Subject: Covered blow-off robot for paint preparation cells

We build the cells in which car parts are cleaned before painting. Sanding dust and water are blown off by hand today, and paint shops can't find people for it. We need a compact six-axis robot arm with a protective jacket, a two-nozzle blow-off tool and its own floor stand, 300 sets a year.

The arm carries 5 kg, tool included, with its centre of mass up to 50 mm from the middle of the flange. With the jacket on, the wrist must reach 600 mm from the base's axis. The arm swings 145° each way at 240°/s, and tilts the tool 90° each way. The flange is ISO 9409-1-31.5-4-M5, since other tools will follow.

The tip of one jet has to reach 25 mm below the part's face in pockets 25 mm wide, and go the last 12 mm of that into holes 5 mm wide, so the arm must return to a point within 0.2 mm. The other jet sweeps the face round the pocket. A 50 N sideways knock on a nozzle's tip must not bend it. We have air at 5 bar in 8 mm hoses, and 300 l/min of free air to spare.

Our cabinets give 200 V and drive 1,250 W of motors in all. If the power fails, the arm must stay where it is and still know its position afterwards.

The arm's foot stands 215 mm above the floor, level with our conveyor. The stand has a patch of 300 × 300 mm and is held by M10 floor anchors. A duct 150 mm wide and 80 mm high slides in under the arm from one side, which must stay open. The set may weigh 45 kg. Dust, overspray and mist are constant, and the jacket is washed often, so it must come off without dismantling the arm or the tool.

We aim at €10,000 a set without the cabinet. You are a foundry and machine shop: we won't pay for steel dies or moulds, and two fitters must manage the assembly.

## Design

**What 600 mm and 5 kg ask of the joints**

The upper arm is 290 mm long. The forearm is 300 mm long and lies 80 mm above the elbow axis. The shoulder stands 75 mm ahead of the base axis. Straightened, the wrist centre reaches 75 + 290 + √(80² + 300²) = 675 mm.

The worst case is the arm held out level, with the payload's centre 50 mm beyond a flange that is 67 mm from J5. Link masses are estimates: upper arm 2.5 kg, elbow 6.1, forearm 2.8, wrist 1.4. J2 then holds 5 × 0.717 + 4.4 = 8.0 kg m, or 78 N m.

| Axis | Motor, total ratio | Holds, N m | Rated, N m | Reducer's peak, N m | Speed |
|---|---|---|---|---|---|
| J1 | 400 W, 100 | none | 89 | 204 | 270°/s |
| J2 | 400 W, 120 | 78 | 107 | 217 | 225°/s |
| J3 | 200 W, 100 | 33 | 45 | 107 | 270°/s |
| J4 | 100 W, 80 | 6 | 18 | 44 | 337°/s |
| J5 | 100 W, 80 | 6 | 18 | 29 | 337°/s |
| J6 | 50 W, 50 | 2.5 | 3.7 | 12 | 540°/s |

Rated torque is what the motor gives, its torque × ratio × 0.7, except at J6, where the reducer's own lower rating stands. Reducers of these kinds are rated about 87 N m at J1 and J2 and 15 at J5, also below the motor but above the load. The motors add up to 1,250 W. Each has a brake equal to its rated torque: J2's holds 1.27 × 120 = 152 N m against 78.

**Choices that the limits settle**

| Option | At the brief's limits | Result |
|---|---|---|
| Planetary reducers, 3′ backlash | 675 mm × 0.00087 = 0.6 mm at J1 alone | Strain wave units |
| J5 motor on its own axis | Stands 84 mm out of the fork's side | Motor in the forearm, with a belt |
| Upper arm milled from bar | 445 × 163 × 63 mm, 12 kg of bar for 2.5 kg | Casting |
| 2 mm nozzle bores | 3.14 mm² × 6 bar abs. × 11.8 = 222 l/min each | 1.5 mm bores, 125 l/min each |
| Rigid moulded covers | Need moulds | Sewn jacket |

**An elbow that passes beside the arm**

The upper arm lies on the near side of the turret, and the elbow swings past it. J3 gets 250° of travel, and the forearm still lies in the plane of the base axis. J1, J2 and J3 each have motor and reducer in line, with no belt.

J1's crossed roller bearing carries everything above it. J2's peak and the overhang give 217 + 17.8 kg × 9.81 × 0.075 = 230 N m, against 258. With the arm upright, acceleration also pushes the shoulder sideways: 217 / 4.4 kg m² × 8.0 kg m = 395 N, at 0.175 m above the rollers. That adds 69 N m and is too much, and a fast swing of J1 adds up to 36 N m with the arm level. The controller therefore caps J2 at 170 N m. Upright, that gives 170 / 4.4 × 8.0 = 309 N sideways and 170 + 309 × 0.175 + 13 = 237 N m. This is only 8% under the limit, on estimated masses, so the cap must be confirmed when the arm has been weighed.

**Six motor leads past turning joints**

Hollow reducers at every joint would cost more, so only J4 has one, where the leads must run along its axis. At J2 and J3 the arm's hubs have skirts that leave a ring 21.5 mm wide round each reducer, and the harness rolls in it. Threaded bushes with a 17 mm bore lead it in and out. In the base it loops round a central pedestal.

A wedge in each ring meets urethane bumpers 2° past the limits. J1 has a lug on its rim and one urethane block.

**A narrow wrist**

J4's motor lies 43.7 mm above its axis, because the leads need the middle. Its 25:40 belt and 50:1 unit make 80:1. J5's belt runs 112.5 mm along the near cheek. The fork is 118 mm wide over its covers. The far cheek carries the wrist in a 6806 ball bearing whose inner ring slides, so only the reducer fixes the wrist sideways. J6's motor lies inside the wrist.

**Two jets, one ahead of the other**

The needle's tip stands 134 mm from the flange: plate 14, block 29, lance 51, union 13, nozzle 27. The angled cone ends at 104 mm, so the needle can reach 30 mm below a face before the cone meets it. The two jets cross about 50 mm beyond the needle, 18 mm apart. Each has its own flow valve.

A 50 N knock bends the 4 mm needle at its root with 50 × 15 / 5.3 mm³ = 141 MPa. Stainless 303 yields at about 240. The thread reliefs see less: 50 × 92.5 / 51 = 91 MPa in the lance, 50 × 37.5 / 26.4 = 71 in the cone.

**Keeping dust out**

Cast covers and plates close on foam, squeezed from 1.5 to 1.0 mm. Over them, as far as the wrist, goes a jacket of six cloth panels. It opens down its back with hook and loop, and its sleeve pulls off over the tool.

**A stand open on one side**

Two 40 mm square legs stand on the near side. Beams and floor rails run from them under a 15 mm plate. Between rail and beam 100 mm is free, 196 mm deep, for the duct. The anchors' heads sit inside the rails.

At the capped J2 torque the floor sees 170 + 309 N × 0.545 m + 13 = 351 N m. With the arm square to the rails that is 351 / (2 × 0.148) = 1.2 kN on each of two anchors, before the weight helps. But the legs stand at the rails' near ends, and the anchor there can take nearly a whole rail's pull, so each is specified for 351 / 0.148 = 2.4 kN.

**Making 300 a year without dies**

| Pieces | Material | Process | What it asks of the shape |
|---|---|---|---|
| Base, turret, upper arm, elbow housing, forearm, far cheek, wrist body, shoulder and elbow covers | A356 | Sand cast, machined | Draft, and 2 mm or more of stock on the main machined faces |
| Connector panel, gear case, fork covers, tool plate, nozzle blocks | 6061 | Milled | Pockets with cutter radii |
| Motor adapters, reducer pulleys | 6061 | Turned | Bores and faces on one axis |
| Hatch and arm covers, rating plate | 5052 | Laser cut | Flat blanks; the rating plate is rolled |
| Motor plates, stand plate | S235 | Laser cut, tapped | Flat |
| Stand tubes | S235 | Sawn, welded | Square ends |
| Locating block; stop blocks | S235; C45 | Milled | |
| Tool flange | C45 | Turned, drilled | |
| Guide tube, cable tube | Acetal | Turned | Snap ring behind the wall |
| Lance, nozzles | 303 | Turned | Thread reliefs |
| Gaskets | Foam | Cut from sheet | |
| Back-up board | FR4 | Etched, soldered | |
| Jacket panels | Coated cloth, 0.6 mm | Cut flat, sewn | 10 mm of seam allowance |

Motors, reducers, belts, bearing, seals, valves and fittings are bought.

**Assembly and service**

J1's and J2's drives are built on the bench as cartridges. J1's goes into the turret before the turret meets the base. Its 16 output screws then go in from below, before the base is bolted to the stand. A 92 mm hole in the stand plate lets a key reach them later. The harness is laid link by link and clamped through a window in the upper arm. Gauge pins set J1 to J5, and a bar in two notches sets J6.

The encoder battery sits on the rear connector panel, behind six screws. Motor plugs are reached behind the covers.

**Check against the brief**

| Target | Verdict |
|---|---|
| 5 kg at 50 mm | Met on static torque; J2's cap to be confirmed by weighing the arm, and the J3 to J6 bearings to be checked with their maker |
| 600 mm reach with jacket | Missed: the bare arm reaches 675, but the jacket's front seam is an estimated 165 mm too short for a straight arm. Before release the panels need up to that much more length along it, and a test that the slack doesn't catch in the elbow. The model still has the short panels |
| 145° each way, 240°/s | Met by the joint: 165°, 270°/s; the air hoses' loop to be tested at both ends |
| Tilt 90° | Met: 105° with this tool |
| Flange | Met: 40 mm spigot, four M5 and a 5 mm pin hole on a 31.5 mm circle |
| Return within 0.2 mm | To be tested |
| Pocket 25 mm, hole 5 × 12 mm | Met: 30 mm; nozzle body 16 mm wide; needle 4 mm wide over 15 mm, with 0.5 mm free each side |
| Other jet sweeps the face | With the needle 25 mm deep it strikes the face 44 mm away, outside the pocket; cleaning up to the edge to be tested |
| 50 N knock | Met for lance and nozzles; the bought swivel fitting to be tested |
| Air, 300 l/min | Met: 250 |
| 200 V, 1,250 W | Met |
| Hold and remember position | Met by brakes, absolute encoders and battery, which lasts 4,800 mAh / 0.3 mA = 16,000 h; a broken J4 or J5 belt would free that axis. The manual, still to be written, must therefore have both belts inspected every six months and changed every two years |
| Foot at 215 mm, patch, duct | Met: legs of 200 mm and the 15 mm plate make 215; the plate is 266 × 241 mm; the duct has 196 × 100 mm |
| 45 kg | 40.2 kg estimated; to be weighed |
| Dust, overspray and mist; jacket off for washing | To be tested |
| €10,000 | Not costed; the drives must be quoted before release; sand castings, one hollow reducer and flat laser-cut parts serve it |
| No dies, two fitters | No steel dies or moulds; assembly to be tested, and foundry capacity for 2,700 castings a year to be worked out |

Legs on one side also let the stand lean. When the level arm points to the open side, its 91 N m tilts the stand 91,000 × 200 / (210,000 × 204,000) = 0.4 mrad, or 0.3 mm at the tool. The same pose and load lean it alike, so taught points take that in. The sway after a stop, with the beams and rails counted in, has still to be worked out against the 0.2 mm; if it exceeds that, the stand needs larger tubes.

design.py (build123d, millimetres) builds the pieces and their assembly, and ends with product, the parts list, where each made piece names the folder of its shop programs. Its other words: bodies: what moves as one, the first standing still; joins: how the copies of a body hold; joints: a tree, each at 0 in the pose drawn; couples: gears, screws, belts and cables; cables: drawn only; order: each copy with the way it comes from, and how far; show: about six seconds of the product at work; stands: false if it is held, hung or bolted down; mounted: what a wall, door or bench holds; slings: cloth or cord fast to two bodies; bends: pressed aside as the other moves; yearly: how many are made in a year; spec: the ratings, loads, sizes and flows of such a product; drives: what moves each axis; tools: tool points with their payload. Part 1 of 4:

FILE: design.py
"""Six-axis arm in a protective jacket, with a two-nozzle blow-off tool, on its stand."""

import math
from bisect import bisect
from dataclasses import dataclass, replace
from functools import cache
from itertools import accumulate, pairwise

from build123d import *


# ---------------------------------------------------------------- features

PITCH = {3: 0.5, 4: 0.7, 5: 0.8, 6: 1.0, 8: 1.25, 10: 1.5}
CLEAR = {3: 3.4, 4: 4.5, 5: 5.5, 6: 6.6, 8: 9.0, 10: 11.0}
HEAD = {3: 5.5, 4: 7.0, 5: 8.5, 6: 10.0, 8: 13.0, 10: 16.0}  # ISO 4762
DRILL_POINT = 140
LEAD_IN = 0.5  # chamfer at the mouth of each fit
EDGE_BREAK = 0.3  # on milled and plate edges that a hand meets
STOCK = 2.0  # on cast faces that are machined
DRAFT, SIDE_DRAFT = 1.5, 1.1
PRINT = 22  # of a core, beyond its opening


@dataclass(frozen=True)
class Holes:
    """Like holes, entering from one side at a level. Spots are (y, z), (x, z) or (x, y)."""

    side: str
    level: float
    spots: tuple
    d: float
    depth: float
    kind: str = "drill"  # drill, tap, ream, bore (a fit) or recess (flat-bottomed)
    through: bool = False
    above: float = 0  # metal that may stand over the level
    pitch: float = 0

    @property
    def lead(self):
        return self.pitch or PITCH[self.d]

    @property
    def core(self):
        """The drill's diameter."""
        if self.kind == "tap":
            return round((self.d - self.lead) * 20) / 20
        return round(self.d - 0.2, 1) if self.kind == "ream" else self.d

    @property
    def drilled(self):
        """How deep the drill's full diameter goes."""
        if self.through:
            return self.depth
        return self.depth + (2 * self.lead if self.kind == "tap" else 1 if self.kind == "ream" else 0)


@dataclass(frozen=True)
class Pocket:
    """An outline cleared from one side down to a level."""

    side: str
    level: float
    outline: Face
    height: float


@dataclass(frozen=True)
class Facing:
    """All metal beyond a level is faced off."""

    side: str
    level: float


@dataclass(frozen=True)
class Spigot:
    """The end of a round spigot, at a level, is given its lead-in."""

    side: str
    level: float
    spot: tuple
    d: float


CENTRE = ((0, 0),)


def outward(side):
    return Vector(*(float(side[0] + "1") * (side[1] == axis) for axis in "XYZ"))


def point(side, level, u, v):
    return Vector({"X": (level, u, v), "Y": (u, level, v), "Z": (u, v, level)}[side[1]])


def across(side, level):
    """The plane on which outlines of that side are drawn."""
    flat = {"X": Plane.YZ, "Y": Plane.XZ, "Z": Plane.XY}[side[1]]
    return Plane(point(side, level, 0, 0), flat.x_dir, flat.z_dir)


def seats(holes, below=0.0):
    """A location at each hole's mouth, or so far below it, with z pointing out."""
    out = outward(holes.side)
    return [Plane(point(holes.side, holes.level, *spot) - out * below, z_dir=out).location for spot in holes.spots]


def polar(radius, angle, about=(0, 0)):
    return (about[0] + radius * math.cos(math.radians(angle)), about[1] + radius * math.sin(math.radians(angle)))


def bolt_circle(pcd, count, about=(0, 0), start=None):
    start = 180 / count if start is None else start
    return tuple(polar(pcd / 2, start + 360 * k / count, about) for k in range(count))


def corners(u, v, about=(0, 0)):
    return tuple((about[0] + i * u, about[1] + j * v) for i, j in ((1, 1), (-1, 1), (-1, -1), (1, -1)))


def moved(spots, by):
    return tuple((u + by[0], v + by[1]) for u, v in spots)


def shape(points):
    """A face through (u, v) corners; a third number rounds that corner."""
    face = Face(Wire.make_polygon([p[:2] for p in points]))
    for p in points:
        if len(p) > 2 and p[2]:
            face = face.fillet_2d(p[2], [face.vertices().sort_by_distance(p[:2])[0]])
    return face if face.normal_at().Z > 0 else -face


def oblong(u0, u1, v0, v1, r=0):
    return shape([(u0, v0, r), (u1, v0, r), (u1, v1, r), (u0, v1, r)])


def disc(d, at=(0, 0)):
    return Face(Wire.make_circle(d / 2, Plane((*at, 0))))


def slot(a, b, width):
    with BuildSketch() as sketch:
        SlotArc(Edge.make_line(a, b), width)
    return sketch.face()


def pierced(outline, *openings):
    """An outline less other outlines."""
    return outline.cut(*openings).face()


def half_section(points, axis="Z", at=(0, 0, 0)):
    """(radius, height) corners, laid in a plane through the axis, to be revolved."""
    x_dir, z_dir = {"X": ((0, 1, 0), (0, 0, -1)), "Y": ((1, 0, 0), (0, 0, 1)), "Z": ((1, 0, 0), (0, -1, 0))}[axis]
    return Plane(at, x_dir, z_dir) * shape(points)


def spin(points, axis="Z", at=(0, 0, 0), mode=Mode.ADD):
    revolve(half_section(points, axis, at), Axis(at, outward("+" + axis)), mode=mode)


def pull(outline, side, start, end, taper=0.0, mode=Mode.ADD):
    """Extrudes an outline from one level to another; with a taper it narrows toward the end."""
    way = outward("+" + side[-1]) * math.copysign(1, end - start)
    face = across("+" + side[-1], start) * outline
    if taper and face.normal_at().dot(way) < 0:
        face = -face
    extrude(face, abs(end - start), dir=way, taper=taper, mode=mode)


def hole_profile(holes):
    r, top, depth = holes.d / 2, holes.above, holes.depth
    mouth = [(r + LEAD_IN, top), (r + LEAD_IN, 0), (r, -LEAD_IN)] if holes.kind == "bore" else [(r, top)]
    if holes.kind == "bore" and not top:
        mouth = mouth[1:]
    if holes.through or holes.kind in ("bore", "recess"):
        return [(0, top), *mouth, (r, -depth), (0, -depth)]
    core, tip = holes.core / 2, holes.drilled + holes.core / 2 / math.tan(math.radians(DRILL_POINT / 2))
    step = [(core, -depth), (core, -holes.drilled)] if core < r else []
    return [(0, top), *mouth, (r, -depth), *step, (0, -tip)]


def machine(cuts):
    """Takes facings, pockets and holes out of the part that is being built."""
    for cut in cuts:
        sign = float(cut.side[0] + "1")
        if isinstance(cut, Facing):
            pull(oblong(-600, 600, -600, 600), cut.side, cut.level, cut.level + sign * 50, mode=Mode.SUBTRACT)
        elif isinstance(cut, Pocket):
            pull(cut.outline, cut.side, cut.level, cut.level + sign * cut.height, mode=Mode.SUBTRACT)
        elif isinstance(cut, Spigot):
            r = cut.d / 2
            spin([(r - LEAD_IN, 0), (r + LEAD_IN, 0), (r + LEAD_IN, -2 * sign * LEAD_IN)], cut.side[1], point(cut.side, cut.level, *cut.spot), Mode.SUBTRACT)
        else:
            tool = Solid.revolve(half_section(hole_profile(cut)), 360, Axis.Z)
            add([tool.moved(place) for place in seats(cut)], mode=Mode.SUBTRACT)


def section(x, y0, y1, z0, z1, n, mid):
    """The outline across X at x: y0 to y1 wide at height mid, z0 to z1 high. n: 2 an ellipse, 4 nearly square."""
    y, half, edges = (y0 + y1) / 2, (y1 - y0) / 2, []
    for high in (z1 - mid, z0 - mid):
        lean = 2 * math.tan(math.radians(DRAFT)) * abs(high)
        turns = [k * math.pi / 400 for k in range(401)]
        rise = [abs(math.sin(t)) ** (2 / n) if 0 < k < 400 else 0 for k, t in enumerate(turns)]
        fine = [Vector(x, y + (half - lean * r) * math.copysign(abs(math.cos(t)) ** (2 / n), math.cos(t)), mid + high * r) for t, r in zip(turns, rise)]
        run = [0, *accumulate((b - a).length for a, b in zip(fine, fine[1:]))]
        spots = [(bisect(run, s := run[-1] * k / 12) - 1, s) for k in range(1, 12)]
        points = [fine[0], *(fine[i] + (fine[i + 1] - fine[i]) * ((s - run[i]) / (run[i + 1] - run[i])) for i, s in spots), fine[-1]]
        ways = [Vector(0, -lean, way * high).normalized() * (run[-1] / 12) for way in (1, -1)]
        edges.append(Edge.make_spline(points, ways, parameters=list(range(13)), scale=False))
    return Wire(edges)


def flowing(rows, mid, count=14):
    """A smooth body along Z through rows (z, x0, x1, y0, y1, fullness), widest in the plane y = mid."""
    steps = [math.hypot(b[0] - a[0], max(abs(v - u) for u, v in zip(a[1:5], b[1:5]))) for a, b in zip(rows, rows[1:])]
    rates = [[(v - u) / h for u, v in zip(a, b)] for a, b, h in zip(rows, rows[1:], steps)]
    slopes = [rates[0], *([2 * p * q / (p + q) if p * q > 0 else 0 for p, q in zip(a, b)] for a, b in zip(rates, rates[1:])), rates[-1]]
    wires = []
    for i in range(count):
        s, k = i * sum(steps) / (count - 1), 0
        while k < len(steps) - 1 and s > steps[k]:
            s, k = s - steps[k], k + 1
        t, h = s / steps[k], steps[k]
        row = [(1 + 2 * t) * (1 - t) ** 2 * a + t * (1 - t) ** 2 * h * p + t * t * (3 - 2 * t) * b + t * t * (t - 1) * h * q
               for a, b, p, q in zip(rows[k], rows[k + 1], slopes[k], slopes[k + 1])]
        wires.append(Plane((0, 0, 0), (0, 0, 1), (0, 1, 0)) * section(*row, mid))
    return Solid.make_loft(wires)


# ---------------------------------------------------------------- axes

SHOULDER = (75, 330)  # J2: ahead of J1, and over the foot
UPPER_ARM = 290
ELBOW_OFFSET = 80
FOREARM = 300
WRIST = 67  # from J5 to the flange's face
STAND_HEIGHT = 215
POSE = dict(J1=0, J2=-34.5, J3=39.5, J4=6, J5=64, J6=0)
RANGE = dict(J1=(-165, 165), J2=(-80, 135), J3=(-180, 70), J4=(-180, 180), J5=(-120, 120), J6=(-360, 360))
TOOL_LIMITS = dict(J5=(-105, 105), J6=(-180, 180))  # set in the controller with the blow-off tool: its plate then clears the forearm, and its hoses' loop reaches

ON_BASE = Pos(0, 0, STAND_HEIGHT)
ON_TURRET = ON_BASE * Rot(0, 0, POSE["J1"])
ON_ARM = ON_TURRET * Pos(SHOULDER[0], 0, SHOULDER[1]) * Rot(0, POSE["J2"], 0)
ON_ELBOW = ON_ARM * Pos(0, 0, UPPER_ARM) * Rot(0, POSE["J3"], 0)
ON_FOREARM = ON_ELBOW * Pos(0, 0, ELBOW_OFFSET) * Rot(POSE["J4"], 0, 0)
ON_WRIST = ON_FOREARM * Pos(FOREARM, 0, 0) * Rot(0, POSE["J5"], 0)
ON_FLANGE = ON_WRIST * Pos(WRIST, 0, 0) * Rot(POSE["J6"], 0, 0) * Rot(0, 90, 0)

# ---------------------------------------------------------------- bought drives


@dataclass(frozen=True)
class Motor:
    """An AC servo motor: flange on z = 0, shaft toward +z, then stator, brake and encoder toward -z."""

    watts: int
    torque: float
    grams: int
    frame: float
    flange: float
    lengths: tuple  # stator, brake, encoder
    pilot: float
    pcd: float
    screw: int
    shaft: tuple  # diameter, length
    end_screw: int = 0
    key: tuple = ()

    @property
    def spots(self):
        return bolt_circle(self.pcd, 4 if self.frame == 60 else 2, start=45)

    @property
    def socket(self):
        return Holes("+Y", self.frame / 2, ((0, -self.lengths[0] - self.lengths[1] / 2),), PLUG_THREAD[0], PLUG_THREAD[1] + 1, "tap", True, pitch=1)

    @property
    def shaft_tap(self):
        return Holes("+Z", self.shaft[1], CENTRE, self.end_screw, 2.4 * self.end_screw, "tap", True)


KEY = (5, 2)  # DIN 6885 on the 14 mm shafts: width, height over the shaft
PULLEY_KEY = (3, 1.2)  # the same, under each pulley
KEY_PLAY = 0.2  # over a key's back
FLAT = 0.5  # on the 8 mm shafts and the J4 input
MOTOR_400 = Motor(400, 1.27, 1600, 60, 7, (72, 22, 18), 50, 70, 5, (14, 30), 5, KEY)
MOTOR_200 = replace(MOTOR_400, watts=200, torque=0.64, grams=1200, lengths=(52, 22, 18))
MOTOR_100 = Motor(100, 0.32, 600, 40, 6, (52, 18, 14), 30, 46, 4, (8, 21), key=PULLEY_KEY)
MOTOR_50 = replace(MOTOR_100, watts=50, torque=0.16, grams=450, lengths=(34, 18, 14), shaft=(8, 9), end_screw=3, key=())
MOTOR_PILOT = 2.5
PLUG_THREAD = (12, 4)
PLUG_HEAD = (16, 9)
RUNNING = 0.03


@dataclass(frozen=True)
class Reducer:
    """A strain wave unit with its crossed roller bearing: mounting face on z = 0, output toward +z."""

    size: int
    grams: int
    flange: tuple  # diameter, thickness
    body: tuple  # diameter, top
    pilot: tuple  # diameter, length
    bolts: tuple  # thread, circle, count
    output: tuple  # diameter, thickness, face
    output_bolts: tuple  # thread, circle, count, depth
    spigot: tuple  # diameter, height
    cup: float
    bore: float
    rollers: float = 0  # their level, where they lie behind the output's web

    @property
    def height(self):
        return self.output[2]

    def spots(self, about=(0, 0)):
        return bolt_circle(*self.bolts[1:], about)

    def output_spots(self, about=(0, 0)):
        return bolt_circle(*self.output_bolts[1:3], about)

    @property
    def output_taps(self):
        return Holes("+Z", self.height, self.output_spots(), self.output_bolts[0], self.output_bolts[3], "tap", True)

    @property
    def o_ring(self):
        return self.pilot[0] + 4


SIZE_25 = Reducer(25, 1500, (110, 24), (94, 27), (50, 3), (4, 102, 12), (85, 15, 39), (4, 77, 16, 8), (28, 3), 62, 14, 14)
SIZE_20 = Reducer(20, 980, (93, 10), (72, 32), (50, 3), (5, 82, 8), (56, 12, 34), (6, 38, 8, 10), (24, 3), 52, 14)
HOLLOW_17 = Reducer(17, 710, (80, 10), (62, 28), (46, 3), (4, 71, 8), (50, 10, 30), (4, 38, 8, 8), (28, 2), 44, 19)
FLAT_17 = Reducer(17, 450, (78, 15), (78, 15), (46, 3), (3, 68, 12), (54, 8, 16), (4, 30, 6, 7.2), (20, 2), 44, 8)
FLAT_14 = Reducer(14, 380, (84, 12), (66, 15), (56, 6), (3, 76, 8), (54, 6.5, 13), (3, 47, 6, 5), (20, 2), 36, 10)
O_RING = (1.5, 1.15, 2.1)  # cord; depth and width of its groove
MOTOR_WALL = 12  # between a 60 mm motor and its reducer
WAVE_END = 3  # the wave generator's end wall, under the shaft screw
HOLLOW_INPUT = (25, 16)  # J4: diameter, length behind the mounting face
SOLID_INPUT = (8, 11.4)  # J5

BELT = (3, 6, 1.3)
SMALL_TEETH, LARGE_TEETH = 25, 40
PULLEY_WIDTH = 7
PULLEY_GROOVE = (2, 1.2)
PULLEY_FROM = 14  # from the motor's flange
J4_CENTRES = 43.7  # belt 186-3M
J5_CENTRES = 112.5  # belt 300-3M
MOTOR_PLATE = (46, 62, 5)
PLATE_SLOTS = (12, 25)
BELT_TRAVEL = (4.5, 1.5)  # of a motor: inward, to get its flanged pulley into the belt, and outward, to tension it


def tip_diameter(teeth):
    return round(teeth * BELT[0] / math.pi - 0.76, 1)


# ---------------------------------------------------------------- stand and base

PLATE = (-150, 116, -95, 146, 15)  # rear, front, near, far, thickness
PLATE_CORNER = 21
PLATE_OPENING = 92  # lets a key reach the J1 output screws, and a grease gun the hub's port
LEG, BEAM, TUBE_WALL = 40, 60, 3  # square tube of the legs and floor rails; depth of the beams under the plate
LEG_SPOTS = ((61, -70), (-67, -70))
BLOCK = (93, 114, -30, 32, 18)
BLOCK_SPOTS = ((104, -13), (104, 15))
BLOCK_TRAVEL = 3  # in its slots, to meet the cast foot

FOOT = (186, 14, 12)  # square, thickness, corner
FOOT_SPOTS = corners(80, 80)
FOOT_WASHER = (18, 10.5, 1.6)  # ISO 7092
FOOT_PAD = (32, 19)  # half length, height
DRUM = (174, 181, 174)  # diameters at foot and top, height
BOX = (-172, 55)  # rear face, half width
BOX_EDGE = 5  # radius along its top
BASE_WALL, BASE_FLOOR = 6, 9
PEDESTAL, PEDESTAL_ROOT = 104, 109  # its wall thickens toward the floor, which feeds it as it freezes
RIM = (206, 175, 188)  # the turret's rim: diameter, underside, top
ADAPTER_FLANGE, ADAPTER_PILOT = 6, 84
J1_MOUNT = RIM[1] - ADAPTER_FLANGE
J1_OUTPUT = J1_MOUNT - SIZE_25.height
HUB_CLAMP = 10  # under the output screws
HUB_PORT = 10  # in each hub: it takes grease, and the key for the motor's shaft screw
J1_SEAL = (172, 164, 4)  # outside, inside, depth of its seat
LUG = (117, 7)  # on the rim: reach, half width
J1_STOP = (-104.5, 40, 36, 16)  # urethane block that the lug meets 1.5 degrees past each limit: front, length, width, height
J1_STOP_SPOTS = tuple((J1_STOP[0] - J1_STOP[1] / 2 + s * 11, 0) for s in (-1, 1))
J1_STOP_BOSS = (22, 19)  # width and depth of the metal under it
# With an axis at zero, a gauge pin passes from one link into the next; the encoder's count is then set.
ZERO_PIN, WRIST_ZERO_PIN, ZERO_DEPTH = 6, 4, 4
J1_ZERO = (100.5, 155)  # radius and bearing, of a notch in the rim and a hole under it
GASKET, GASKET_SEAT = 1.5, 1.0  # closed-cell foam, squeezed by a third when the cover meets metal
PANEL = (53, 12, 166, 8)  # half width, bottom, top, thickness
PANEL_OPENING = (38, 23, 152)
PANEL_SPOTS = tuple((s * 47, z) for s in (-1, 1) for z in (22, 89, 156))
EARTH_EAR = (BOX[0] + 10, 11, 30, 100)  # inside the rear box: face, thickness, and its screw's place

FOOT_HOLES = Holes("-Z", 0, FOOT_SPOTS, CLEAR[10], FOOT[1] + 1, through=True)
FOOT_SEATS = Holes("+Z", FOOT[1] - 1.5, FOOT_SPOTS, 19, 0, "recess", above=3)
J1_OUTPUT_SEATS = Holes("-Z", J1_OUTPUT - HUB_CLAMP - STOCK, SIZE_25.output_spots(), 10, STOCK, "recess", above=3)
J1_PORT_SEAT = replace(J1_OUTPUT_SEATS, spots=CENTRE, d=16)
J1_STOP_TAPS = Holes("+Z", DRUM[2], J1_STOP_SPOTS, 10, J1_STOP_BOSS[1] + 1, "tap", True)
PANEL_TAPS = Holes("-X", BOX[0], PANEL_SPOTS, 4, 8, "tap")
BASE_EARTH_TAP = Holes("-X", EARTH_EAR[0], (EARTH_EAR[2:],), 4, EARTH_EAR[1], "tap", True)
BASE_CUTS = [
    Facing("-Z", 0),
    J1_OUTPUT_SEATS,
    J1_PORT_SEAT,
    FOOT_HOLES,
    Holes("-Z", 0, corners(25, 88.5)[::3], 5, FOOT_PAD[1] + 1, through=True),
    Facing("+Z", DRUM[2]),
    Holes("+Z", DRUM[2], CENTRE, J1_SEAL[0], J1_SEAL[2], "recess"),
    Holes("+Z", J1_OUTPUT, CENTRE, PEDESTAL + 6, 0, "recess", above=4),
    Holes("+Z", J1_OUTPUT, CENTRE, SIZE_25.spigot[0] + 0.02, 4, "bore"),
    Holes("+Z", J1_OUTPUT, SIZE_25.output_spots(), CLEAR[4], HUB_CLAMP + 3, through=True),
    Holes("+Z", J1_OUTPUT, CENTRE, HUB_PORT, HUB_CLAMP + 3, through=True),
    FOOT_SEATS,
    J1_STOP_TAPS,
    Holes("+Z", DRUM[2], (polar(*J1_ZERO),), ZERO_PIN, ZERO_DEPTH, "ream"),
    Facing("-X", BOX[0]),
    PANEL_TAPS,
    BASE_EARTH_TAP,
]

RATING_PLATE = (72, 54, 0.5, -88, 31)  # length, height, thickness, bearing from the front, bottom
LABEL = (62, 88, 0.2, 12, 28)

RECEPTACLE_AT = (-12, 80)
RECEPTACLE_THREAD, RECEPTACLE_BACK, PLUG_LENGTH = 36, 18, 114
RECEPTACLE_FLAT = 16.5  # from its axis; keeps it from turning
BOARD = (64, 30, 1.6)
BOARD_AT = (0, 133)
BOARD_HOLES = corners(28, 11)
STANDOFF = (5.5, 6, 4)  # across flats, length, length of its stud
BATTERY = (56, 32, 17, 2)  # round two AA cells; thickness of its ears
BATTERY_AT = (0, 41.5)
BATTERY_SPOTS = ((-32.5, 0), (32.5, 0))
EARTH_AT = (30, 72)
EARTH_LUG = (8, 8, 2)  # width, length of its tail, thickness with its serrated washer

# ---------------------------------------------------------------- turret

TURRET_ROWS = [(186, -97, 101, -97, 98, 2.0), (200, -94, 104, -86, 93, 2.2), (220, -88, 107, -63, 78, 2.6), (245, -80, 109, -46, 56, 3.2),
               (280, -63, 112, -44, 43, 3.5), (300, -49, 108, -42, 39, 3.5), (312, -28, 100, -32, 30, 3.0), (320, 12, 90, -16, 15, 2.4)]
TURRET_ROOM_ROWS = [(188, -89, 94, -85, 88, 2.0), (200, -87, 97, -77, 85, 2.2), (220, -81, 100, -54, 70, 2.6), (245, -73, 102, -38, 49, 3.2),
                    (280, -56, 105, -36, 37, 3.5), (297, -43, 100, -34, 33, 3.5), (306, -24, 92, -26, 24, 3.0)]
J2_FACE, J2_BACK = -48, 40
J2_MOUNT = J2_FACE - ADAPTER_FLANGE
J2_OUTPUT = J2_MOUNT - SIZE_25.height
J2_DRUM = (83, 60, 45)  # radii: at the reducer, at the cover, of the opening
J2_TRACK = 66  # radius of the cable bush
GUIDE_AT = (-68.5, 0)
GUIDE_TUBE = (23, 20, 32, 25, 2)  # outside, bore, length under the turret, collar, its thickness
TUBE_GRIP, BARB = 0.1, 0.35  # of the acetal tubes: interference, and height of the ring that snaps out behind the wall
BUSH = (20, 1.5, 17, 11)  # thread, pitch, bore, length
OVERTRAVEL = 2
# Each stop of J2 and J3 is a steel angle under an M8 screw, with a urethane bumper that meets a lug in the upper arm's hub square on.
STOP_BLOCK = (16, 6, 18, 8, 14)  # width, thickness and height of the upstand, thickness of the foot, the screw's distance behind the face
BUMPER = (16, 14, 5, 9.5)  # diameter, length, thread of its stud, height of its axis
STOP_MIDDLE = 4  # behind the face: here the block is tangent to its track
STOP_INSET = 1.5  # of that track, inside the bush's
LUG_FLANK = 23.5  # degrees from the lug's middle


def on_track(radius, angle, about=(0, 0)):
    """A spot round a level axis, at an angle forward from straight up."""
    return polar(radius, 90 - angle, about)


def stop_ends(track, first, last, about=(0, 0)):
    """The two stops that a hub's lug meets just beyond those angles: the spot of each one's screw, and the angle that it faces."""
    ends = ((first - OVERTRAVEL - LUG_FLANK, 90), (last + OVERTRAVEL + LUG_FLANK, -90))
    return [(on_track(STOP_MIDDLE - STOP_BLOCK[4], angle + turn, on_track(track - STOP_INSET, angle, about)), angle + turn) for angle, turn in ends]


def stop_taps(face, ends):
    return Holes("-Y", face, tuple(spot for spot, _ in ends), 8, MOTOR_WALL + 3, "tap", True)


def zero_spot(track, angle, about=(0, 0)):
    return on_track(track + 4, angle, about)


J2_BUSH_ANGLE = sum(RANGE["J2"]) / 2
J2_BUSH = Holes("-Y", J2_FACE, (on_track(J2_TRACK, J2_BUSH_ANGLE, SHOULDER),), BUSH[0], 18, "tap", True, pitch=BUSH[1])
J2_STOPS = stop_ends(J2_TRACK, *(a + 180 for a in RANGE["J2"]), SHOULDER)
J2_STOP_TAPS = stop_taps(J2_FACE, J2_STOPS)
SHOULDER_COVER_SPOTS = bolt_circle(106, 4)
SHOULDER_SEAT = 100  # of its gasket
HATCH_AT, HATCH_FACE = (-13, 264), 64  # over the J1 motor's plug and the harness
HATCH, HATCH_OPENING, HATCH_BAND = (39, 28, 7, 2), (26, 16, 10), 5  # half length, half height, corner, thickness; width of its gasket's seat
HATCH_SPOTS = corners(32, 21)
HATCH_ROOM = (34, 23, 4, 12)  # cored out behind its flange: half length, half height, corner, thickness of the flange


def hatch_outline(size, grow=0.0, about=(0, 0)):
    (u, v), (half_length, half_height, corner) = about, (length + grow for length in size[:3])
    return oblong(u - half_length, u + half_length, v - half_height, v + half_height, corner)


TURRET_CUTS = [
    Facing("-Z", RIM[1]),
    Holes("-Z", RIM[1], CENTRE, ADAPTER_PILOT, RIM[2] - RIM[1] + 1, "bore", True),
    Holes("-Z", RIM[1], SIZE_25.spots(), 4, RIM[2] - RIM[1] + 1, "tap", True),
    Pocket("-Z", RIM[2] + 3, slot(polar(*J1_ZERO), polar(RIM[0] / 2 + ZERO_PIN, J1_ZERO[1]), ZERO_PIN + 0.02), RIM[2] - RIM[1] + 3),
    Holes("-Z", RIM[1], (GUIDE_AT,), GUIDE_TUBE[0], RIM[2] - RIM[1] + 1, "bore", True),
    Holes("-Y", J2_FACE, (SHOULDER,), 2 * J2_DRUM[0] + 4, 0, "recess", above=4),
    Holes("-Y", J2_FACE, (SHOULDER,), ADAPTER_PILOT, 13, "bore", True),
    Holes("-Y", J2_FACE, SIZE_25.spots(SHOULDER), 4, 13, "tap", True),
    J2_BUSH,
    J2_STOP_TAPS,
    Holes("-Y", J2_FACE, (zero_spot(J2_TRACK, 180, SHOULDER),), ZERO_PIN, ZERO_DEPTH, "ream"),
    Holes("+Y", J2_BACK, (SHOULDER,), 2 * J2_DRUM[1] + 4, 0, "recess", above=8),
    Holes("+Y", J2_BACK, (SHOULDER,), SHOULDER_SEAT, GASKET_SEAT, "recess"),
    Holes("+Y", J2_BACK, moved(SHOULDER_COVER_SPOTS, SHOULDER), 4, 8, "tap"),
    Pocket("+Y", HATCH_FACE, hatch_outline(HATCH, 2, HATCH_AT), 4),
    Pocket("+Y", HATCH_FACE - GASKET_SEAT, hatch_outline(HATCH_OPENING, HATCH_BAND, HATCH_AT), GASKET_SEAT),
    Holes("+Y", HATCH_FACE, moved(HATCH_SPOTS, HATCH_AT), 4, 8, "tap"),
]
COVER_FLANGE, COVER_WALL = 5, 4
SHOULDER_COVER, SHOULDER_DOME = 58, (46, 36)  # radius of the flange; radius and height of the cup

ADAPTER_PROFILE = [(MOTOR_400.pilot / 2 + LEAD_IN, 0), (SIZE_25.flange[0] / 2 - 0.5, 0), (SIZE_25.flange[0] / 2, -0.5), (SIZE_25.flange[0] / 2, -ADAPTER_FLANGE),
                   (ADAPTER_PILOT / 2 - 0.015, -ADAPTER_FLANGE), (ADAPTER_PILOT / 2 - 0.015, LEAD_IN - MOTOR_WALL), (ADAPTER_PILOT / 2 - 0.015 - LEAD_IN, -MOTOR_WALL),
                   (MOTOR_400.pilot / 2 + LEAD_IN, -MOTOR_WALL), (MOTOR_400.pilot / 2 + 0.01, LEAD_IN - MOTOR_WALL), (MOTOR_400.pilot / 2 + 0.01, -LEAD_IN)]
ADAPTER_CUTS = [Holes("+Z", 0, SIZE_25.spots(), CLEAR[4], ADAPTER_FLANGE, through=True), Holes("+Z", 0, MOTOR_400.spots, 5, MOTOR_WALL, "tap", True)]

# ---------------------------------------------------------------- upper arm and elbow

J3_FACE, J3_BACK = -40, 52
J3_OUTPUT = J3_FACE - SIZE_20.height
J3_TRACK = 57.5
J3_CLAMP = 8
SKIRT_GAP = 2
ARM_PARTING = -68
ARM_ROWS = [(30, -58, 58, -98, -54, 3.5), (80, -56, 56, -100, -54, 3.5), (150, -44, 44, -94, -52, 3.5), (215, -46, 46, -86, -50, 3.5), (262, -52, 52, -78, -48, 3.5)]
ARM_ROOM_ROWS = [(52, -40, 40, -89, -60, 3.5), (90, -48, 48, -90, -60, 3.5), (150, -38, 38, -88, -58, 3.5), (210, -39, 39, -80, -56, 3.5), (244, -34, 34, -71, -55, 3.5)]
ELBOW_AT = (0, UPPER_ARM)
HUB_GAP = 3  # all round a reducer's body, whose end stands at least 2 off the machined floor
WINDOW_AT, WINDOW_FACE = (0, 124), -100  # through which the harness is laid and clamped
WINDOW, WINDOW_OPENING = (35, 76, 12, 2), (20, 66, 10)  # half width, half length, corner, thickness of the cover
WINDOW_SPOTS = (*corners(29.5, 56), (29.5, 0), (-29.5, 0))
ARM_BOSS = (-4, 12, 111, 149, -64)  # inside, for the harness clamp and the earth lug: sides, ends, face
ARM_CLAMP_AT, ARM_EARTH_AT = (4, 141), (4, 119)


@dataclass(frozen=True)
class Hub:
    """An end of the upper arm, which cups a reducer and the ring in which the harness travels round it."""

    z: float
    unit: Reducer
    skirt: float
    output: float
    clamp: float
    floor: float  # of the ring
    track: float
    lug: float  # its angle from straight up

    @property
    def inside(self):
        return self.track + BUSH[0] / 2 + 0.5

    @property
    def back(self):
        return self.output - self.clamp


HUBS = [Hub(0, SIZE_25, J2_FACE - SKIRT_GAP, J2_OUTPUT, HUB_CLAMP, J2_OUTPUT + STOCK, J2_TRACK, 180),
        Hub(UPPER_ARM, SIZE_20, J3_FACE - SKIRT_GAP, J3_OUTPUT, J3_CLAMP, J3_OUTPUT - 3.5, J3_TRACK, 0)]


def hub_cuts(hub):
    axis, unit = ((0, hub.z),), hub.unit
    return [
        Holes("+Y", hub.output, axis, unit.body[0] + 2 * HUB_GAP, 0, "recess", above=4),
        Holes("+Y", hub.output, axis, unit.spigot[0] + 0.02, 4, "bore"),
        Holes("+Y", hub.output, unit.output_spots(*axis), CLEAR[unit.output_bolts[0]], hub.clamp + 3, through=True),
        Holes("+Y", hub.output, axis, HUB_PORT, hub.clamp + 3, through=True),
        Holes("+Y", hub.skirt, (zero_spot(hub.track, hub.lug, *axis),), ZERO_PIN, hub.skirt - hub.back + STOCK, "ream", True),
        Holes("-Y", hub.back, axis, unit.output[0] + 6, 0, "recess", above=4),
    ]


ARM_CUTS = [
    Facing("+Y", J3_FACE - SKIRT_GAP),
    Holes("+Y", J2_FACE - SKIRT_GAP, CENTRE, 2 * J2_DRUM[0] + 6, 0, "recess", above=4),
    *hub_cuts(HUBS[0]),
    *hub_cuts(HUBS[1]),
    Pocket("-Y", WINDOW_FACE, hatch_outline(WINDOW, 2, WINDOW_AT), 6),
    Pocket("-Y", WINDOW_FACE + GASKET_SEAT, hatch_outline(WINDOW_OPENING, HATCH_BAND, WINDOW_AT), GASKET_SEAT),
    Holes("-Y", WINDOW_FACE, moved(WINDOW_SPOTS, WINDOW_AT), 4, 7.2, "tap"),
    Pocket("-Y", ARM_BOSS[4], oblong(ARM_BOSS[0] - 4, ARM_BOSS[1] + 4, ARM_BOSS[2] - 4, ARM_BOSS[3] + 4, 7), 4),
    Holes("-Y", ARM_BOSS[4], (ARM_CLAMP_AT, ARM_EARTH_AT), 4, 7.5, "tap"),
]

ELBOW_FRONT, ELBOW_TOP, ELBOW_RADIUS, ELBOW_WALL = 70, 162, 74, 5.5
CASE = (24, 40, 36, 12)  # the J4 gear case: length, half width, bottom, corner
J4_AT = (0, ELBOW_OFFSET)
J4_MOTOR_AT = (0, ELBOW_OFFSET + J4_CENTRES)
J4_MOUNT = ELBOW_FRONT + CASE[0]
J4_OUTPUT = J4_MOUNT + HOLLOW_17.height
CASE_SPOTS = ((-30, 44), (30, 44), (-28, 154), (28, 154))
CASE_DOWELS = ((-16, 42), (12, 155))
DOWEL = (4, 12)
ELBOW_COVER_SPOTS = ((63.5, 152), (63.5, 20), (0, -67), (-66, 10), (-26, 146), (-48, 76))
COVER_PAD = 8  # left standing round each of those screws
J3_BUSH_ANGLE = 180 - sum(RANGE["J3"]) / 2
J3_BUSH = Holes("-Y", J3_FACE, (on_track(J3_TRACK, J3_BUSH_ANGLE),), BUSH[0], 16, "tap", True, pitch=BUSH[1])
J3_STOPS = stop_ends(J3_TRACK, -RANGE["J3"][1], -RANGE["J3"][0])
J3_STOP_TAPS = stop_taps(J3_FACE, J3_STOPS)
COUPLER = (24, 14, 25, 2.5)  # where the wrist's leads unplug: length, width, height, thickness of its foot
COUPLER_AT, COUPLER_SPOTS = (4, 64), ((0, -13), (0, 13))
COUPLER_WAYS = (8, 19)  # heights of its two plugs
COUPLER_TAPS = Holes("+Y", J3_FACE + MOTOR_WALL, moved(COUPLER_SPOTS, COUPLER_AT), 3, 6.5, "tap")
J4_ZERO = (0, 44)  # from the axis: through an ear on the forearm into the gear case


def elbow_outline(front, grow=0.0):
    r, top = ELBOW_RADIUS + grow, ELBOW_TOP + grow
    return shape([(front, -r, min(r, front) - 4), (front, top, max(8 + grow, 4)), (-32 - 0.762 * grow, top, 38 + grow), (-97 - 1.313 * grow, -r, r - 1)])


ELBOW_CUTS = [
    Facing("+Y", J3_BACK),
    Pocket("+Y", J3_BACK - GASKET_SEAT, pierced(elbow_outline(ELBOW_FRONT + 12, 12), *(disc(COVER_PAD, spot) for spot in ELBOW_COVER_SPOTS)), GASKET_SEAT),
    Holes("+Y", J3_FACE + MOTOR_WALL, CENTRE, 90, 0, "recess", above=4),
    Pocket("+Y", COUPLER_TAPS.level, oblong(COUPLER_AT[0] - 16, COUPLER_AT[0] + 16, COUPLER_AT[1] - 24, COUPLER_AT[1] + 24, 10.5), 4),
    COUPLER_TAPS,
    Holes("+Y", J3_BACK, ELBOW_COVER_SPOTS, 4, 8, "tap"),
    Facing("-Y", J3_FACE),
    Holes("-Y", J3_FACE, CENTRE, SIZE_20.pilot[0] + 0.02, MOTOR_WALL + 1, "bore", True),
    Holes("-Y", J3_FACE, SIZE_20.spots() + MOTOR_200.spots, 5, MOTOR_WALL + 3, "tap", True),
    J3_BUSH,
    J3_STOP_TAPS,
    Holes("-Y", J3_FACE, (zero_spot(J3_TRACK, 0),), ZERO_PIN, ZERO_DEPTH, "ream"),
    Facing("+X", ELBOW_FRONT),
    Pocket("+X", ELBOW_FRONT - 17, oblong(-32, 32, ELBOW_OFFSET - 16, J4_MOTOR_AT[1] + 25.3, 6.5), 18),
    Holes("+X", ELBOW_FRONT, CASE_SPOTS, 5, 10, "tap"),
    Holes("+X", ELBOW_FRONT, CASE_DOWELS, DOWEL[0], DOWEL[1] / 2 + 0.5, "ream"),
]
CASE_SEATS = Holes("+X", J4_MOUNT, CASE_SPOTS, 9.5, 7, "recess")
CASE_CUTS = [
    Pocket("-X", J4_MOUNT - 7, slot(J4_AT, J4_MOTOR_AT, 43), CASE[0] - 7),
    Holes("-X", ELBOW_FRONT, corners(PLATE_SLOTS[1], PLATE_SLOTS[0], J4_MOTOR_AT), 4, 9, "tap"),
    Holes("-X", ELBOW_FRONT, CASE_DOWELS, DOWEL[0] + 0.02, DOWEL[1] / 2 + 0.5, "ream"),
    Holes("+X", J4_MOUNT, (J4_AT,), HOLLOW_17.pilot[0] + 0.02, 7.5, "bore"),
    Holes("+X", J4_MOUNT, HOLLOW_17.spots(J4_AT), 4, 8, "tap"),
    Holes("+X", J4_MOUNT, CASE_SPOTS, CLEAR[5], CASE[0], through=True),
    CASE_SEATS,
    Holes("+X", J4_MOUNT, moved((J4_ZERO,), J4_AT), WRIST_ZERO_PIN, ZERO_DEPTH, "ream"),
]

# ---------------------------------------------------------------- forearm and wrist

FORK = (39, 45, 54, 59)  # nose radius; inner face, outer face and cover's face of each cheek
FORE_BOX = (140, 228, 12, 14)  # rear, front, end walls, corner
FORE_ROOT = (74, 10, 50)  # diameter, wall, room for the screws
FORE_INSIDE = 34.5
J5_AT = (FOREARM, 0)
J5_MOTOR_AT = (FOREARM - J5_CENTRES, 0)
J5_PLATE = -40
BELT_FLOOR = 49
J4_EAR = (10, 12)  # thickness, width
CAP = (52, 7)
CABLE_TUBE = (18, 15, 68, 26, 2)
CHEEK_SPOTS = corners(38, 26, (184, 0))
CHEEK_DOWELS = ((146, 10), (222, -16))
FORK_COVER_SPOTS = (*(polar(33.5, a, J5_AT) for a in (-90, 0, 90)), *corners(38, 33.5, (198, 0)))
J5_BOLT_SPOTS = tuple(spot for spot in FLAT_17.spots(J5_AT) if spot[0] > FOREARM - 30)
J5_BOLT_SEATS = Holes("-Y", -FORK[2], J5_BOLT_SPOTS, 6, 3.5, "recess")
J4_OUTPUT_HOLES = Holes("-X", J4_OUTPUT, HOLLOW_17.output_spots(), CLEAR[4], FORE_ROOT[1] + 3, through=True)
FOREARM_CUTS = [
    Facing("-Y", -FORK[2]),
    Pocket("-Y", -BELT_FLOOR, slot(J5_MOTOR_AT, J5_AT, 35), FORK[2] - BELT_FLOOR),
    Pocket("-Y", J5_PLATE + 3, slot((J5_MOTOR_AT[0] - BELT_TRAVEL[1], 0), (J5_MOTOR_AT[0] + BELT_TRAVEL[0], 0), 31), BELT_FLOOR + J5_PLATE + 3),
    Holes("-Y", -FORK[2], J5_BOLT_SPOTS, CLEAR[3], FORK[2] - FORK[1] + 2, through=True),
    J5_BOLT_SEATS,
    Holes("-Y", -FORK[2], FORK_COVER_SPOTS[:3], 3, FORK[2] - FORK[1] + 3, "tap", True),
    Holes("-Y", -FORK[2], FORK_COVER_SPOTS[3:], 3, 7, "tap"),
    Holes("-Y", -FORK[2], corners(*PLATE_SLOTS, J5_MOTOR_AT), 4, FORK[2] + J5_PLATE + STOCK, "tap", True),
    Facing("+Y", FORK[1]),
    Pocket("+Y", J5_PLATE, oblong(J5_MOTOR_AT[0] - 28, J5_MOTOR_AT[0] + 28, -34, 34, 10.5), 4),
    Pocket("+Y", -FORK[1], oblong(FORE_BOX[1] + 2, FOREARM + 50, -52, 52, 10.5), 4),
    Holes("+Y", -FORK[1], (J5_AT,), FLAT_17.pilot[0] + 0.02, FORK[2] - FORK[1], "bore", True),
    Holes("+Y", FORK[1], CHEEK_SPOTS, 4, 9, "tap"),
    Holes("+Y", FORK[1], CHEEK_DOWELS, DOWEL[0], DOWEL[1] / 2 + 0.5, "ream"),
    Facing("-X", J4_OUTPUT),
    Holes("-X", J4_OUTPUT, CENTRE, HOLLOW_17.spigot[0] + 0.02, 3, "bore"),
    Holes("-X", J4_OUTPUT + 3, CENTRE, CABLE_TUBE[0], FORE_ROOT[1], "ream", True),
    J4_OUTPUT_HOLES,
    Holes("-X", J4_OUTPUT, (J4_ZERO,), WRIST_ZERO_PIN, J4_EAR[0] + 1, "ream", True),
    Holes("+X", FORE_BOX[1], CENTRE, CAP[0], FORE_BOX[2] + 2, "recess", above=2),
    Holes("+X", J4_OUTPUT + FORE_ROOT[1], CENTRE, FORE_ROOT[2] - 3, 0, "recess", above=4),
]

WRIST_SIDES = (-FORK[1] + FLAT_17.height, 31)
WRIST_WAIST = (11, 29, 14)  # half width and height of the flats between its discs, and where they end
WRIST_POCKET = (21.75, 7, -28)  # half width, corner, end
BEARING = (30, 42, 7)  # 6806
J6_MOUNT = 46
J6_OUTPUT = J6_MOUNT + FLAT_14.height
J5_ZERO = polar(34, 135)  # through the far cheek, under its cover, into the wrist
J6_ZERO = (5, 2, 60)  # notches in the flange's collar and the wrist's nose, for a gauge bar: width, depth, bearing on the flange


def zero_notch(radius, angle):
    width, depth, _ = J6_ZERO
    return slot(polar(radius - depth + width / 2, angle), polar(radius + width, angle), width)


WRIST_SEATS = Holes("+Y", WRIST_SIDES[0] + 4, FLAT_17.output_spots(), 7.5, 0, "recess", above=5)
WRIST_CUTS = [
    Holes("+Y", WRIST_SIDES[1], CENTRE, 2 * FORK[0] + 2, 0, "recess", above=12),
    Holes("+Y", WRIST_SIDES[1], CENTRE, BEARING[1] - 0.02, BEARING[2], "bore"),  # N7
    Holes("+Y", WRIST_SIDES[1] - BEARING[2], CENTRE, BEARING[1] - 3, 4, "recess"),
    WRIST_SEATS,
    Holes("+Y", WRIST_SIDES[1], (J5_ZERO,), WRIST_ZERO_PIN, ZERO_DEPTH, "ream"),
    Holes("-Y", WRIST_SIDES[0], CENTRE, 2 * FORK[0] + 2, 0, "recess", above=14),
    Holes("-Y", WRIST_SIDES[0], CENTRE, FLAT_17.spigot[0] + 0.02, 3, "bore"),
    Holes("-Y", WRIST_SIDES[0], FLAT_17.output_spots(), CLEAR[4], 5, through=True),
    Facing("+X", J6_MOUNT),
    Holes("+X", J6_MOUNT, CENTRE, FLAT_14.pilot[0] + 0.02, FLAT_14.pilot[1] + 1, "bore"),
    Holes("+X", J6_MOUNT, FLAT_14.spots(), 3, 6.8, "tap"),
    Pocket("+X", J6_MOUNT - 4, zero_notch(FLAT_14.flange[0] / 2, J6_ZERO[2] - 90), 4),
]

TRUNNION = WRIST_SIDES[1] + 1  # the face of the far cheek's boss
BEARING_FLOAT = 0.5  # the J5 reducer alone places the wrist along its axis
TRUNNION_BORE = 24
# The J6 lead is gripped in a channel, and then lies in a coil round the J5 axis that winds and unwinds like a clock spring
COIL = (24, -106, 56)  # radius; angle at which the channel meets it; diameter of its recess
CHANNEL = (92, 10, 48)  # length, width, floor
CHANNEL_END = polar(*COIL[:2], J5_AT)
LEAD_GRIP = (12, 44)  # length, distance from the channel's end
CHEEK_CLIP_TAP = Holes("-Z", -FORK[0] - 1, ((204, (FORK[1] + FORK[2]) / 2),), 4, 7.5, "tap")
CHEEK_PAD = (CHEEK_CLIP_TAP.spots[0][0] - 8, CHEEK_CLIP_TAP.spots[0][0] + 8)
CHEEK_SEATS = Holes("+Y", FORK[2], CHEEK_SPOTS, 7.5, 4.5, "recess")
CHEEK_CUTS = [
    Facing("+Y", FORK[2]),
    Pocket("+Y", FORK[1] - 3, oblong(160, 214, -27, 27, 9), FORK[2] - FORK[1] + 3),
    Pocket("+Y", CHANNEL[2], slot(polar(CHANNEL[0], COIL[1] - 90, CHANNEL_END), CHANNEL_END, CHANNEL[1]), FORK[2] - CHANNEL[2]),
    Holes("+Y", FORK[2], CHEEK_SPOTS, CLEAR[4], FORK[2] - FORK[1] + 3, through=True),
    CHEEK_SEATS,
    Holes("+Y", FORK[2], FORK_COVER_SPOTS[:3], 3, 7, "tap"),
    Holes("+Y", FORK[2], FORK_COVER_SPOTS[3:], 3, FORK[2] - FORK[1] + 3, "tap", True),
    Holes("+Y", FORK[2], (J5_AT,), COIL[2], FORK[2] - TRUNNION - 6, "recess"),
    Holes("+Y", FORK[2], (J5_AT,), TRUNNION_BORE, FORK[2] - TRUNNION + BEARING[2] + 4, "recess", True),
    Holes("+Y", FORK[2], moved((J5_ZERO,), J5_AT), WRIST_ZERO_PIN, FORK[2] - TRUNNION + STOCK + 1, "ream", True),
    Facing("-Z", CHEEK_CLIP_TAP.level),
    CHEEK_CLIP_TAP,
    Facing("-Y", WRIST_SIDES[1] - BEARING[2]),
    Pocket("-Y", FORK[1], oblong(FORE_BOX[0] - 12, FORE_BOX[1] + 4, -52, 52, 10), 4),
    Pocket("-Y", WRIST_SIDES[1] + BEARING_FLOAT, disc(60, J5_AT) - disc(BEARING[0] - 0.015, J5_AT), BEARING[2] + BEARING_FLOAT),  # g6: the inner ring slides
    Pocket("-Y", TRUNNION, disc(100, J5_AT) - disc(BEARING[0] + 3, J5_AT), 4),
    Holes("-Y", FORK[1], CHEEK_DOWELS, DOWEL[0] + 0.02, FORK[2] - FORK[1], "ream", True),
    Spigot("-Y", WRIST_SIDES[1] - BEARING[2], J5_AT, BEARING[0] - 0.015),
]

FORK_COVER = FORK[3] - FORK[2]
FORK_COVER_EDGE = 2
FORK_COVER_SEATS = Holes("+Z", FORK_COVER, FORK_COVER_SPOTS, 6, 3, "recess")
FORK_COVER_PAD = 6.5  # left standing round each screw, in the gasket's seat
BELT_ROOM = slot(J5_MOTOR_AT, J5_AT, 36)
FORK_COVER_CUTS = [
    Pocket("-Z", GASKET_SEAT, pierced(oblong(FORE_BOX[0] - 12, FOREARM + FORK[0] + 12, -FORK[0] - 12, FORK[0] + 12, 10), *(disc(FORK_COVER_PAD, spot) for spot in FORK_COVER_SPOTS)), GASKET_SEAT),
    Pocket("-Z", 3, BELT_ROOM, 3),
    Holes("-Z", 0, FORK_COVER_SPOTS, CLEAR[3], FORK_COVER, through=True),
    FORK_COVER_SEATS,
]

# ISO 9409-1-31.5-4-M5: spigot 40 h8, recess 20 H7, four M5 and a 5 H7 pin hole on a 31.5 circle
FLANGE = (40, 20, 31.5, 5)
FLANGE_BACK = J6_OUTPUT - WRIST
FLANGE_COLLAR = 4
FLANGE_PROFILE = [(FLANGE[1] / 2 + LEAD_IN, 0), (FLANGE[0] / 2 - LEAD_IN, 0), (FLANGE[0] / 2 - 0.01, -LEAD_IN), (FLANGE[0] / 2 - 0.01, FLANGE_BACK + FLANGE_COLLAR),
                  (FLAT_14.output[0] / 2 - 0.5, FLANGE_BACK + FLANGE_COLLAR), (FLAT_14.output[0] / 2, FLANGE_BACK + FLANGE_COLLAR - 0.5), (FLAT_14.output[0] / 2, FLANGE_BACK),
                  (FLANGE[1] / 2 + LEAD_IN, FLANGE_BACK), (FLANGE[1] / 2 + 0.01, FLANGE_BACK + LEAD_IN), (FLANGE[1] / 2 + 0.01, -LEAD_IN)]
FLANGE_PIN = Holes("+Z", 0, ((FLANGE[2] / 2, 0),), FLANGE[3], -FLANGE_BACK, "ream", True)
FLANGE_BOLTS = Holes("+Z", FLANGE_BACK + FLANGE_COLLAR, FLAT_14.output_spots(), CLEAR[3], FLANGE_COLLAR, through=True)
FLANGE_CUTS = [Holes("+Z", 0, bolt_circle(FLANGE[2], 4), 5, -FLANGE_BACK, "tap", True), FLANGE_PIN, FLANGE_BOLTS,
               Pocket("-Z", FLANGE_BACK + FLANGE_COLLAR + 0.3, zero_notch(FLAT_14.output[0] / 2, J6_ZERO[2]), FLANGE_COLLAR + 0.5)]

# ---------------------------------------------------------------- tool: z runs out from the flange, x toward the base

TOOL_PLATE = (-40, 50, -43, 46, 14)
TOOL_CORNER = 20
TOOL_BOSS = 3
LANCE_BLOCK = (-40, -17, -10, 33, 29)
CONE_BLOCK = (23, 49, -42, 45, 28)
G_EIGHTH = (9.728, 0.907)  # ISO 228 G1/8
LANCE_AT = (-28.5, 10)
CONE_AT = (36, -8)
PORT_DEPTH = 8
AIR_WAY = 5
LANCE = (12, 51)  # diameter, free length
UNION = (17, 13)  # across flats, length
NEEDLE = (14, 9, 4, 18, 1.5)  # across flats, hexagon, needle's diameter and length, bore
ELBOW_FITTING = (17, 9, 14, 28)  # across flats, collar, body, angle toward the lance
CONE = (10, 6, 9, 30, 1.5)  # across flats, hexagon, cone's diameter and length, bore
CONE_THREAD = (8, 1)


def g_port(side, level, spot):
    return Holes(side, level, (spot,), G_EIGHTH[0], PORT_DEPTH, "tap", pitch=G_EIGHTH[1])


LANCE_BLOCK_SPOTS = ((-33, -2), (-33, 25))
CONE_BLOCK_SPOTS = ((43, -22), (43, 32))
PORT_LEVEL = TOOL_PLATE[4] + 15
TOOL_SEATS = Holes("+Z", TOOL_PLATE[4], bolt_circle(FLANGE[2], 4), 9.5, 5, "recess")
BLOCK_SEATS = Holes("-Z", 0, LANCE_BLOCK_SPOTS + CONE_BLOCK_SPOTS, 7.5, 4.5, "recess")
TOOL_CLIP_TAP = Holes("+Z", TOOL_PLATE[4], ((-11, 40),), 4, 7.5, "tap")

TOOL_PLATE_CUTS = [
    Pocket("-Z", 0, oblong(-62, 72, -65, 68, 12) - disc(FLANGE[1] - 0.01), TOOL_BOSS),
    replace(BLOCK_SEATS, kind="drill", d=CLEAR[4], depth=TOOL_PLATE[4], through=True),
    BLOCK_SEATS,
    Holes("-Z", 0, FLANGE_PIN.spots, FLANGE[3] + 0.02, 6, "ream"),
    replace(TOOL_SEATS, kind="drill", d=CLEAR[5], depth=TOOL_PLATE[4], through=True),
    TOOL_SEATS,
    TOOL_CLIP_TAP,
]
LANCE_PORT = g_port("+Z", TOOL_PLATE[4] + LANCE_BLOCK[4], LANCE_AT)
LANCE_VALVE_PORT = g_port("-Y", LANCE_BLOCK[2], (LANCE_AT[0], PORT_LEVEL))
LANCE_BLOCK_CUTS = [
    LANCE_PORT,
    replace(LANCE_PORT, kind="drill", d=AIR_WAY, depth=LANCE_PORT.level - PORT_LEVEL),
    Holes("-Z", TOOL_PLATE[4], LANCE_BLOCK_SPOTS, 4, 8, "tap"),
    LANCE_VALVE_PORT,
    replace(LANCE_VALVE_PORT, kind="drill", d=AIR_WAY, depth=LANCE_AT[1] - LANCE_BLOCK[2] + 3),
]
CONE_PORT = g_port("+Z", TOOL_PLATE[4] + CONE_BLOCK[4], CONE_AT)
CONE_VALVE_PORT = g_port("-Y", CONE_BLOCK[2], (CONE_AT[0], PORT_LEVEL))
CONE_BLOCK_CUTS = [
    CONE_PORT,
    replace(CONE_PORT, kind="drill", d=AIR_WAY, depth=CONE_PORT.level - PORT_LEVEL),
    Holes("-Z", TOOL_PLATE[4], CONE_BLOCK_SPOTS, 4, 8, "tap"),
    CONE_VALVE_PORT,
    replace(CONE_VALVE_PORT, kind="drill", d=AIR_WAY, depth=CONE_AT[1] - CONE_BLOCK[2] + 3),
]
VALVE = (14, 5, 15, 14, 21)  # hexagon across flats and its height, body's diameter and height, reach of the outlet
HOSE = 8

# ---------------------------------------------------------------- stand


def stand_outline():
    x0, x1, y0, y1, _ = PLATE
    c = PLATE_CORNER
    return pierced(shape([(x0 + c, y0), (x1 - c, y0), (x1, y0 + c), (x1, y1 - c), (x1 - c, y1), (x0 + c, y1), (x0, y1 - c), (x0, y0 + c)]), disc(PLATE_OPENING))


STAND_CUTS = [Holes("+Z", 0, FOOT_SPOTS, 10, PLATE[4], "tap", True), Holes("+Z", 0, BLOCK_SPOTS, 6, PLATE[4], "tap", True)]
LEG_LENGTH = STAND_HEIGHT - PLATE[4]
RAIL_LENGTH = PLATE[3] - LEG_SPOTS[0][1] - LEG / 2
ANCHORS = (30, RAIL_LENGTH - 20)  # along each rail, for M10 floor anchors whose heads pass its upper wall; each is specified for 2.4 kN
RAIL_CUTS = [Holes(side, way * LEG / 2, tuple((0, z) for z in ANCHORS), d, TUBE_WALL + 1, through=True) for side, way, d in (("+Y", 1, CLEAR[10]), ("-Y", -1, 18))]
BLOCK_SEAT = BLOCK[4] - 6
BLOCK_CUTS = [Pocket("+Z", floor, slot((x - BLOCK_TRAVEL / 2, y), (x + BLOCK_TRAVEL / 2, y), width), BLOCK[4] - floor) for width, floor in ((11, BLOCK_SEAT), (7, -0.5)) for x, y in BLOCK_SPOTS]


def make_stand_plate():
    with BuildPart() as plate:
        pull(stand_outline(), "Z", -PLATE[4], 0)
        machine(STAND_CUTS)
    return plate.part


def box_tube(depth, length, cuts=()):
    with BuildPart() as tube:
        with BuildSketch():
            RectangleRounded(LEG, depth, 2 * TUBE_WALL)
            RectangleRounded(LEG - 2 * TUBE_WALL, depth - 2 * TUBE_WALL, TUBE_WALL, mode=Mode.SUBTRACT)
        extrude(amount=length)
        machine(cuts)
    return tube.part


def make_stand_leg():
    return box_tube(LEG, LEG_LENGTH)


def make_stand_beam():
    return box_tube(BEAM, RAIL_LENGTH)


def make_stand_rail():
    return box_tube(LEG, RAIL_LENGTH, RAIL_CUTS)


def make_locating_block():
    with BuildPart() as block:
        pull(oblong(*BLOCK[:4], 2), "Z", 0, BLOCK[4])
        machine(BLOCK_CUTS)
    return block.part


# ---------------------------------------------------------------- base


def base_plan(diameter, rear, half_width, blend):
    with BuildSketch() as plan:
        Circle(diameter / 2)
        add(oblong(rear, 0, -half_width, half_width))
        fillet(plan.vertices().filter_by(lambda v: rear + 1 < v.X < 0), blend)
    return plan.face()


def both_ways(outline, reach, mode=Mode.ADD, parting=Plane.XZ):
    """An outline on the parting, drafted away from it."""
    extrude(parting * outline, reach, both=True, taper=SIDE_DRAFT, mode=mode)


def draft_over(depth):
    return depth * math.tan(math.radians(SIDE_DRAFT))


@cache
def base_skin():
    low, high, half = -2 * STOCK, DRUM[2] + 2 * STOCK, FOOT[0] / 2
    rise = draft_over(half)
    with BuildPart() as foot:
        both_ways(oblong(-half - rise, half + rise, low - 5, FOOT[1] + rise), half + 1)
        pull(shape([(x, y, FOOT[2] + 1) for x, y in corners(half, half)]), "Z", low - 6, FOOT_PAD[1], mode=Mode.INTERSECT)
    with BuildPart() as skin:
        loft([Plane.XY.offset(z) * base_plan(d, BOX[0] - 8, BOX[1], 10) for d, z in ((DRUM[0], low - 2), (DRUM[1], high + 2))], ruled=True)
        add(foot.part)
        spin([(0, 8), (DRUM[0] / 2 + 5, 8), (DRUM[0] / 2 + 5, FOOT[1] - 1), (DRUM[0] / 2 - 2, FOOT[1] + 7), (0, FOOT[1] + 7)])
        both_ways(oblong(-FOOT_PAD[0] - rise, FOOT_PAD[0] + rise, 6, FOOT_PAD[1] + rise), half)
        both_ways(oblong(BOX[0] - 1.5 * STOCK, half + 10, low - 2, high), half + 1, Mode.INTERSECT)
        for y in (BOX[1], -BOX[1]):
            inner, outer = y - math.copysign(BOX_EDGE, y), y + math.copysign(BOX_EDGE, y)
            corner = oblong(*sorted((inner, outer)), DRUM[2] - BOX_EDGE, high + 1) - disc(2 * BOX_EDGE, (inner, DRUM[2] - BOX_EDGE))
            pull(corner.face(), "X", BOX[0] - 10, -DRUM[1] / 2, mode=Mode.SUBTRACT)
    return skin.part


def panel_opening(grow=0.0):
    half, bottom, top = PANEL_OPENING
    return oblong(-half - grow, half + grow, bottom - grow, top + grow, 6 + grow)


@cache
def base_rooms():
    """The two cores, with their prints: the ring-shaped room with the rear box, and the hollow of the pedestal with the flat underside."""
    post, top = PEDESTAL / 2, J1_OUTPUT + STOCK
    lip, under = J1_SEAL[1] / 2, DRUM[2] - 11
    with BuildPart() as room:
        spin([(0, top), (post, top, 2), (PEDESTAL_ROOT / 2, BASE_FLOOR, 4), (DRUM[0] / 2 - BASE_WALL, BASE_FLOOR, 4), (DRUM[1] / 2 - BASE_WALL, under - 6, 4), (lip, under, 4),
              (lip, DRUM[2] + 30), (0, DRUM[2] + 30)])
        pull(oblong(BASE_WALL - BOX[1], BOX[1] - BASE_WALL, BASE_FLOOR + 1, DRUM[2] - 9, 6), "X", BOX[0] + 11, -post - 12)
        fillet(room.faces().sort_by(Axis.X)[0].edges(), 2)
        pull(panel_opening(), "X", BOX[0] - 30, BOX[0] + 12)
        face, thickness, y, z = EARTH_EAR
        pull(oblong(y - 7, BOX[1], z - 10, z + 10, 5), "X", face, face + thickness, mode=Mode.SUBTRACT)
        pull(slot(*J1_STOP_SPOTS, J1_STOP_BOSS[0]), "Z", DRUM[2] - J1_STOP_BOSS[1], DRUM[2], mode=Mode.SUBTRACT)
    with BuildPart() as hollow:
        pull(oblong(BOX[0] - 6, FOOT[0] / 2 + 6, -FOOT[0] / 2 - 6, FOOT[0] / 2 + 6), "Z", -PRINT, -STOCK)
        spin([(0, -STOCK), (post - 5.4, -STOCK), (post - 7, J1_OUTPUT_SEATS.level, 4), (0, J1_OUTPUT_SEATS.level)])
    return room.part, hollow.part


def casting(skin, rooms, cuts):
    with BuildPart() as link:
        add(skin)
        for room in rooms:
            add(room, mode=Mode.SUBTRACT)
        machine(cuts)
    return link.part


def make_base():
    return casting(base_skin(), base_rooms(), BASE_CUTS)
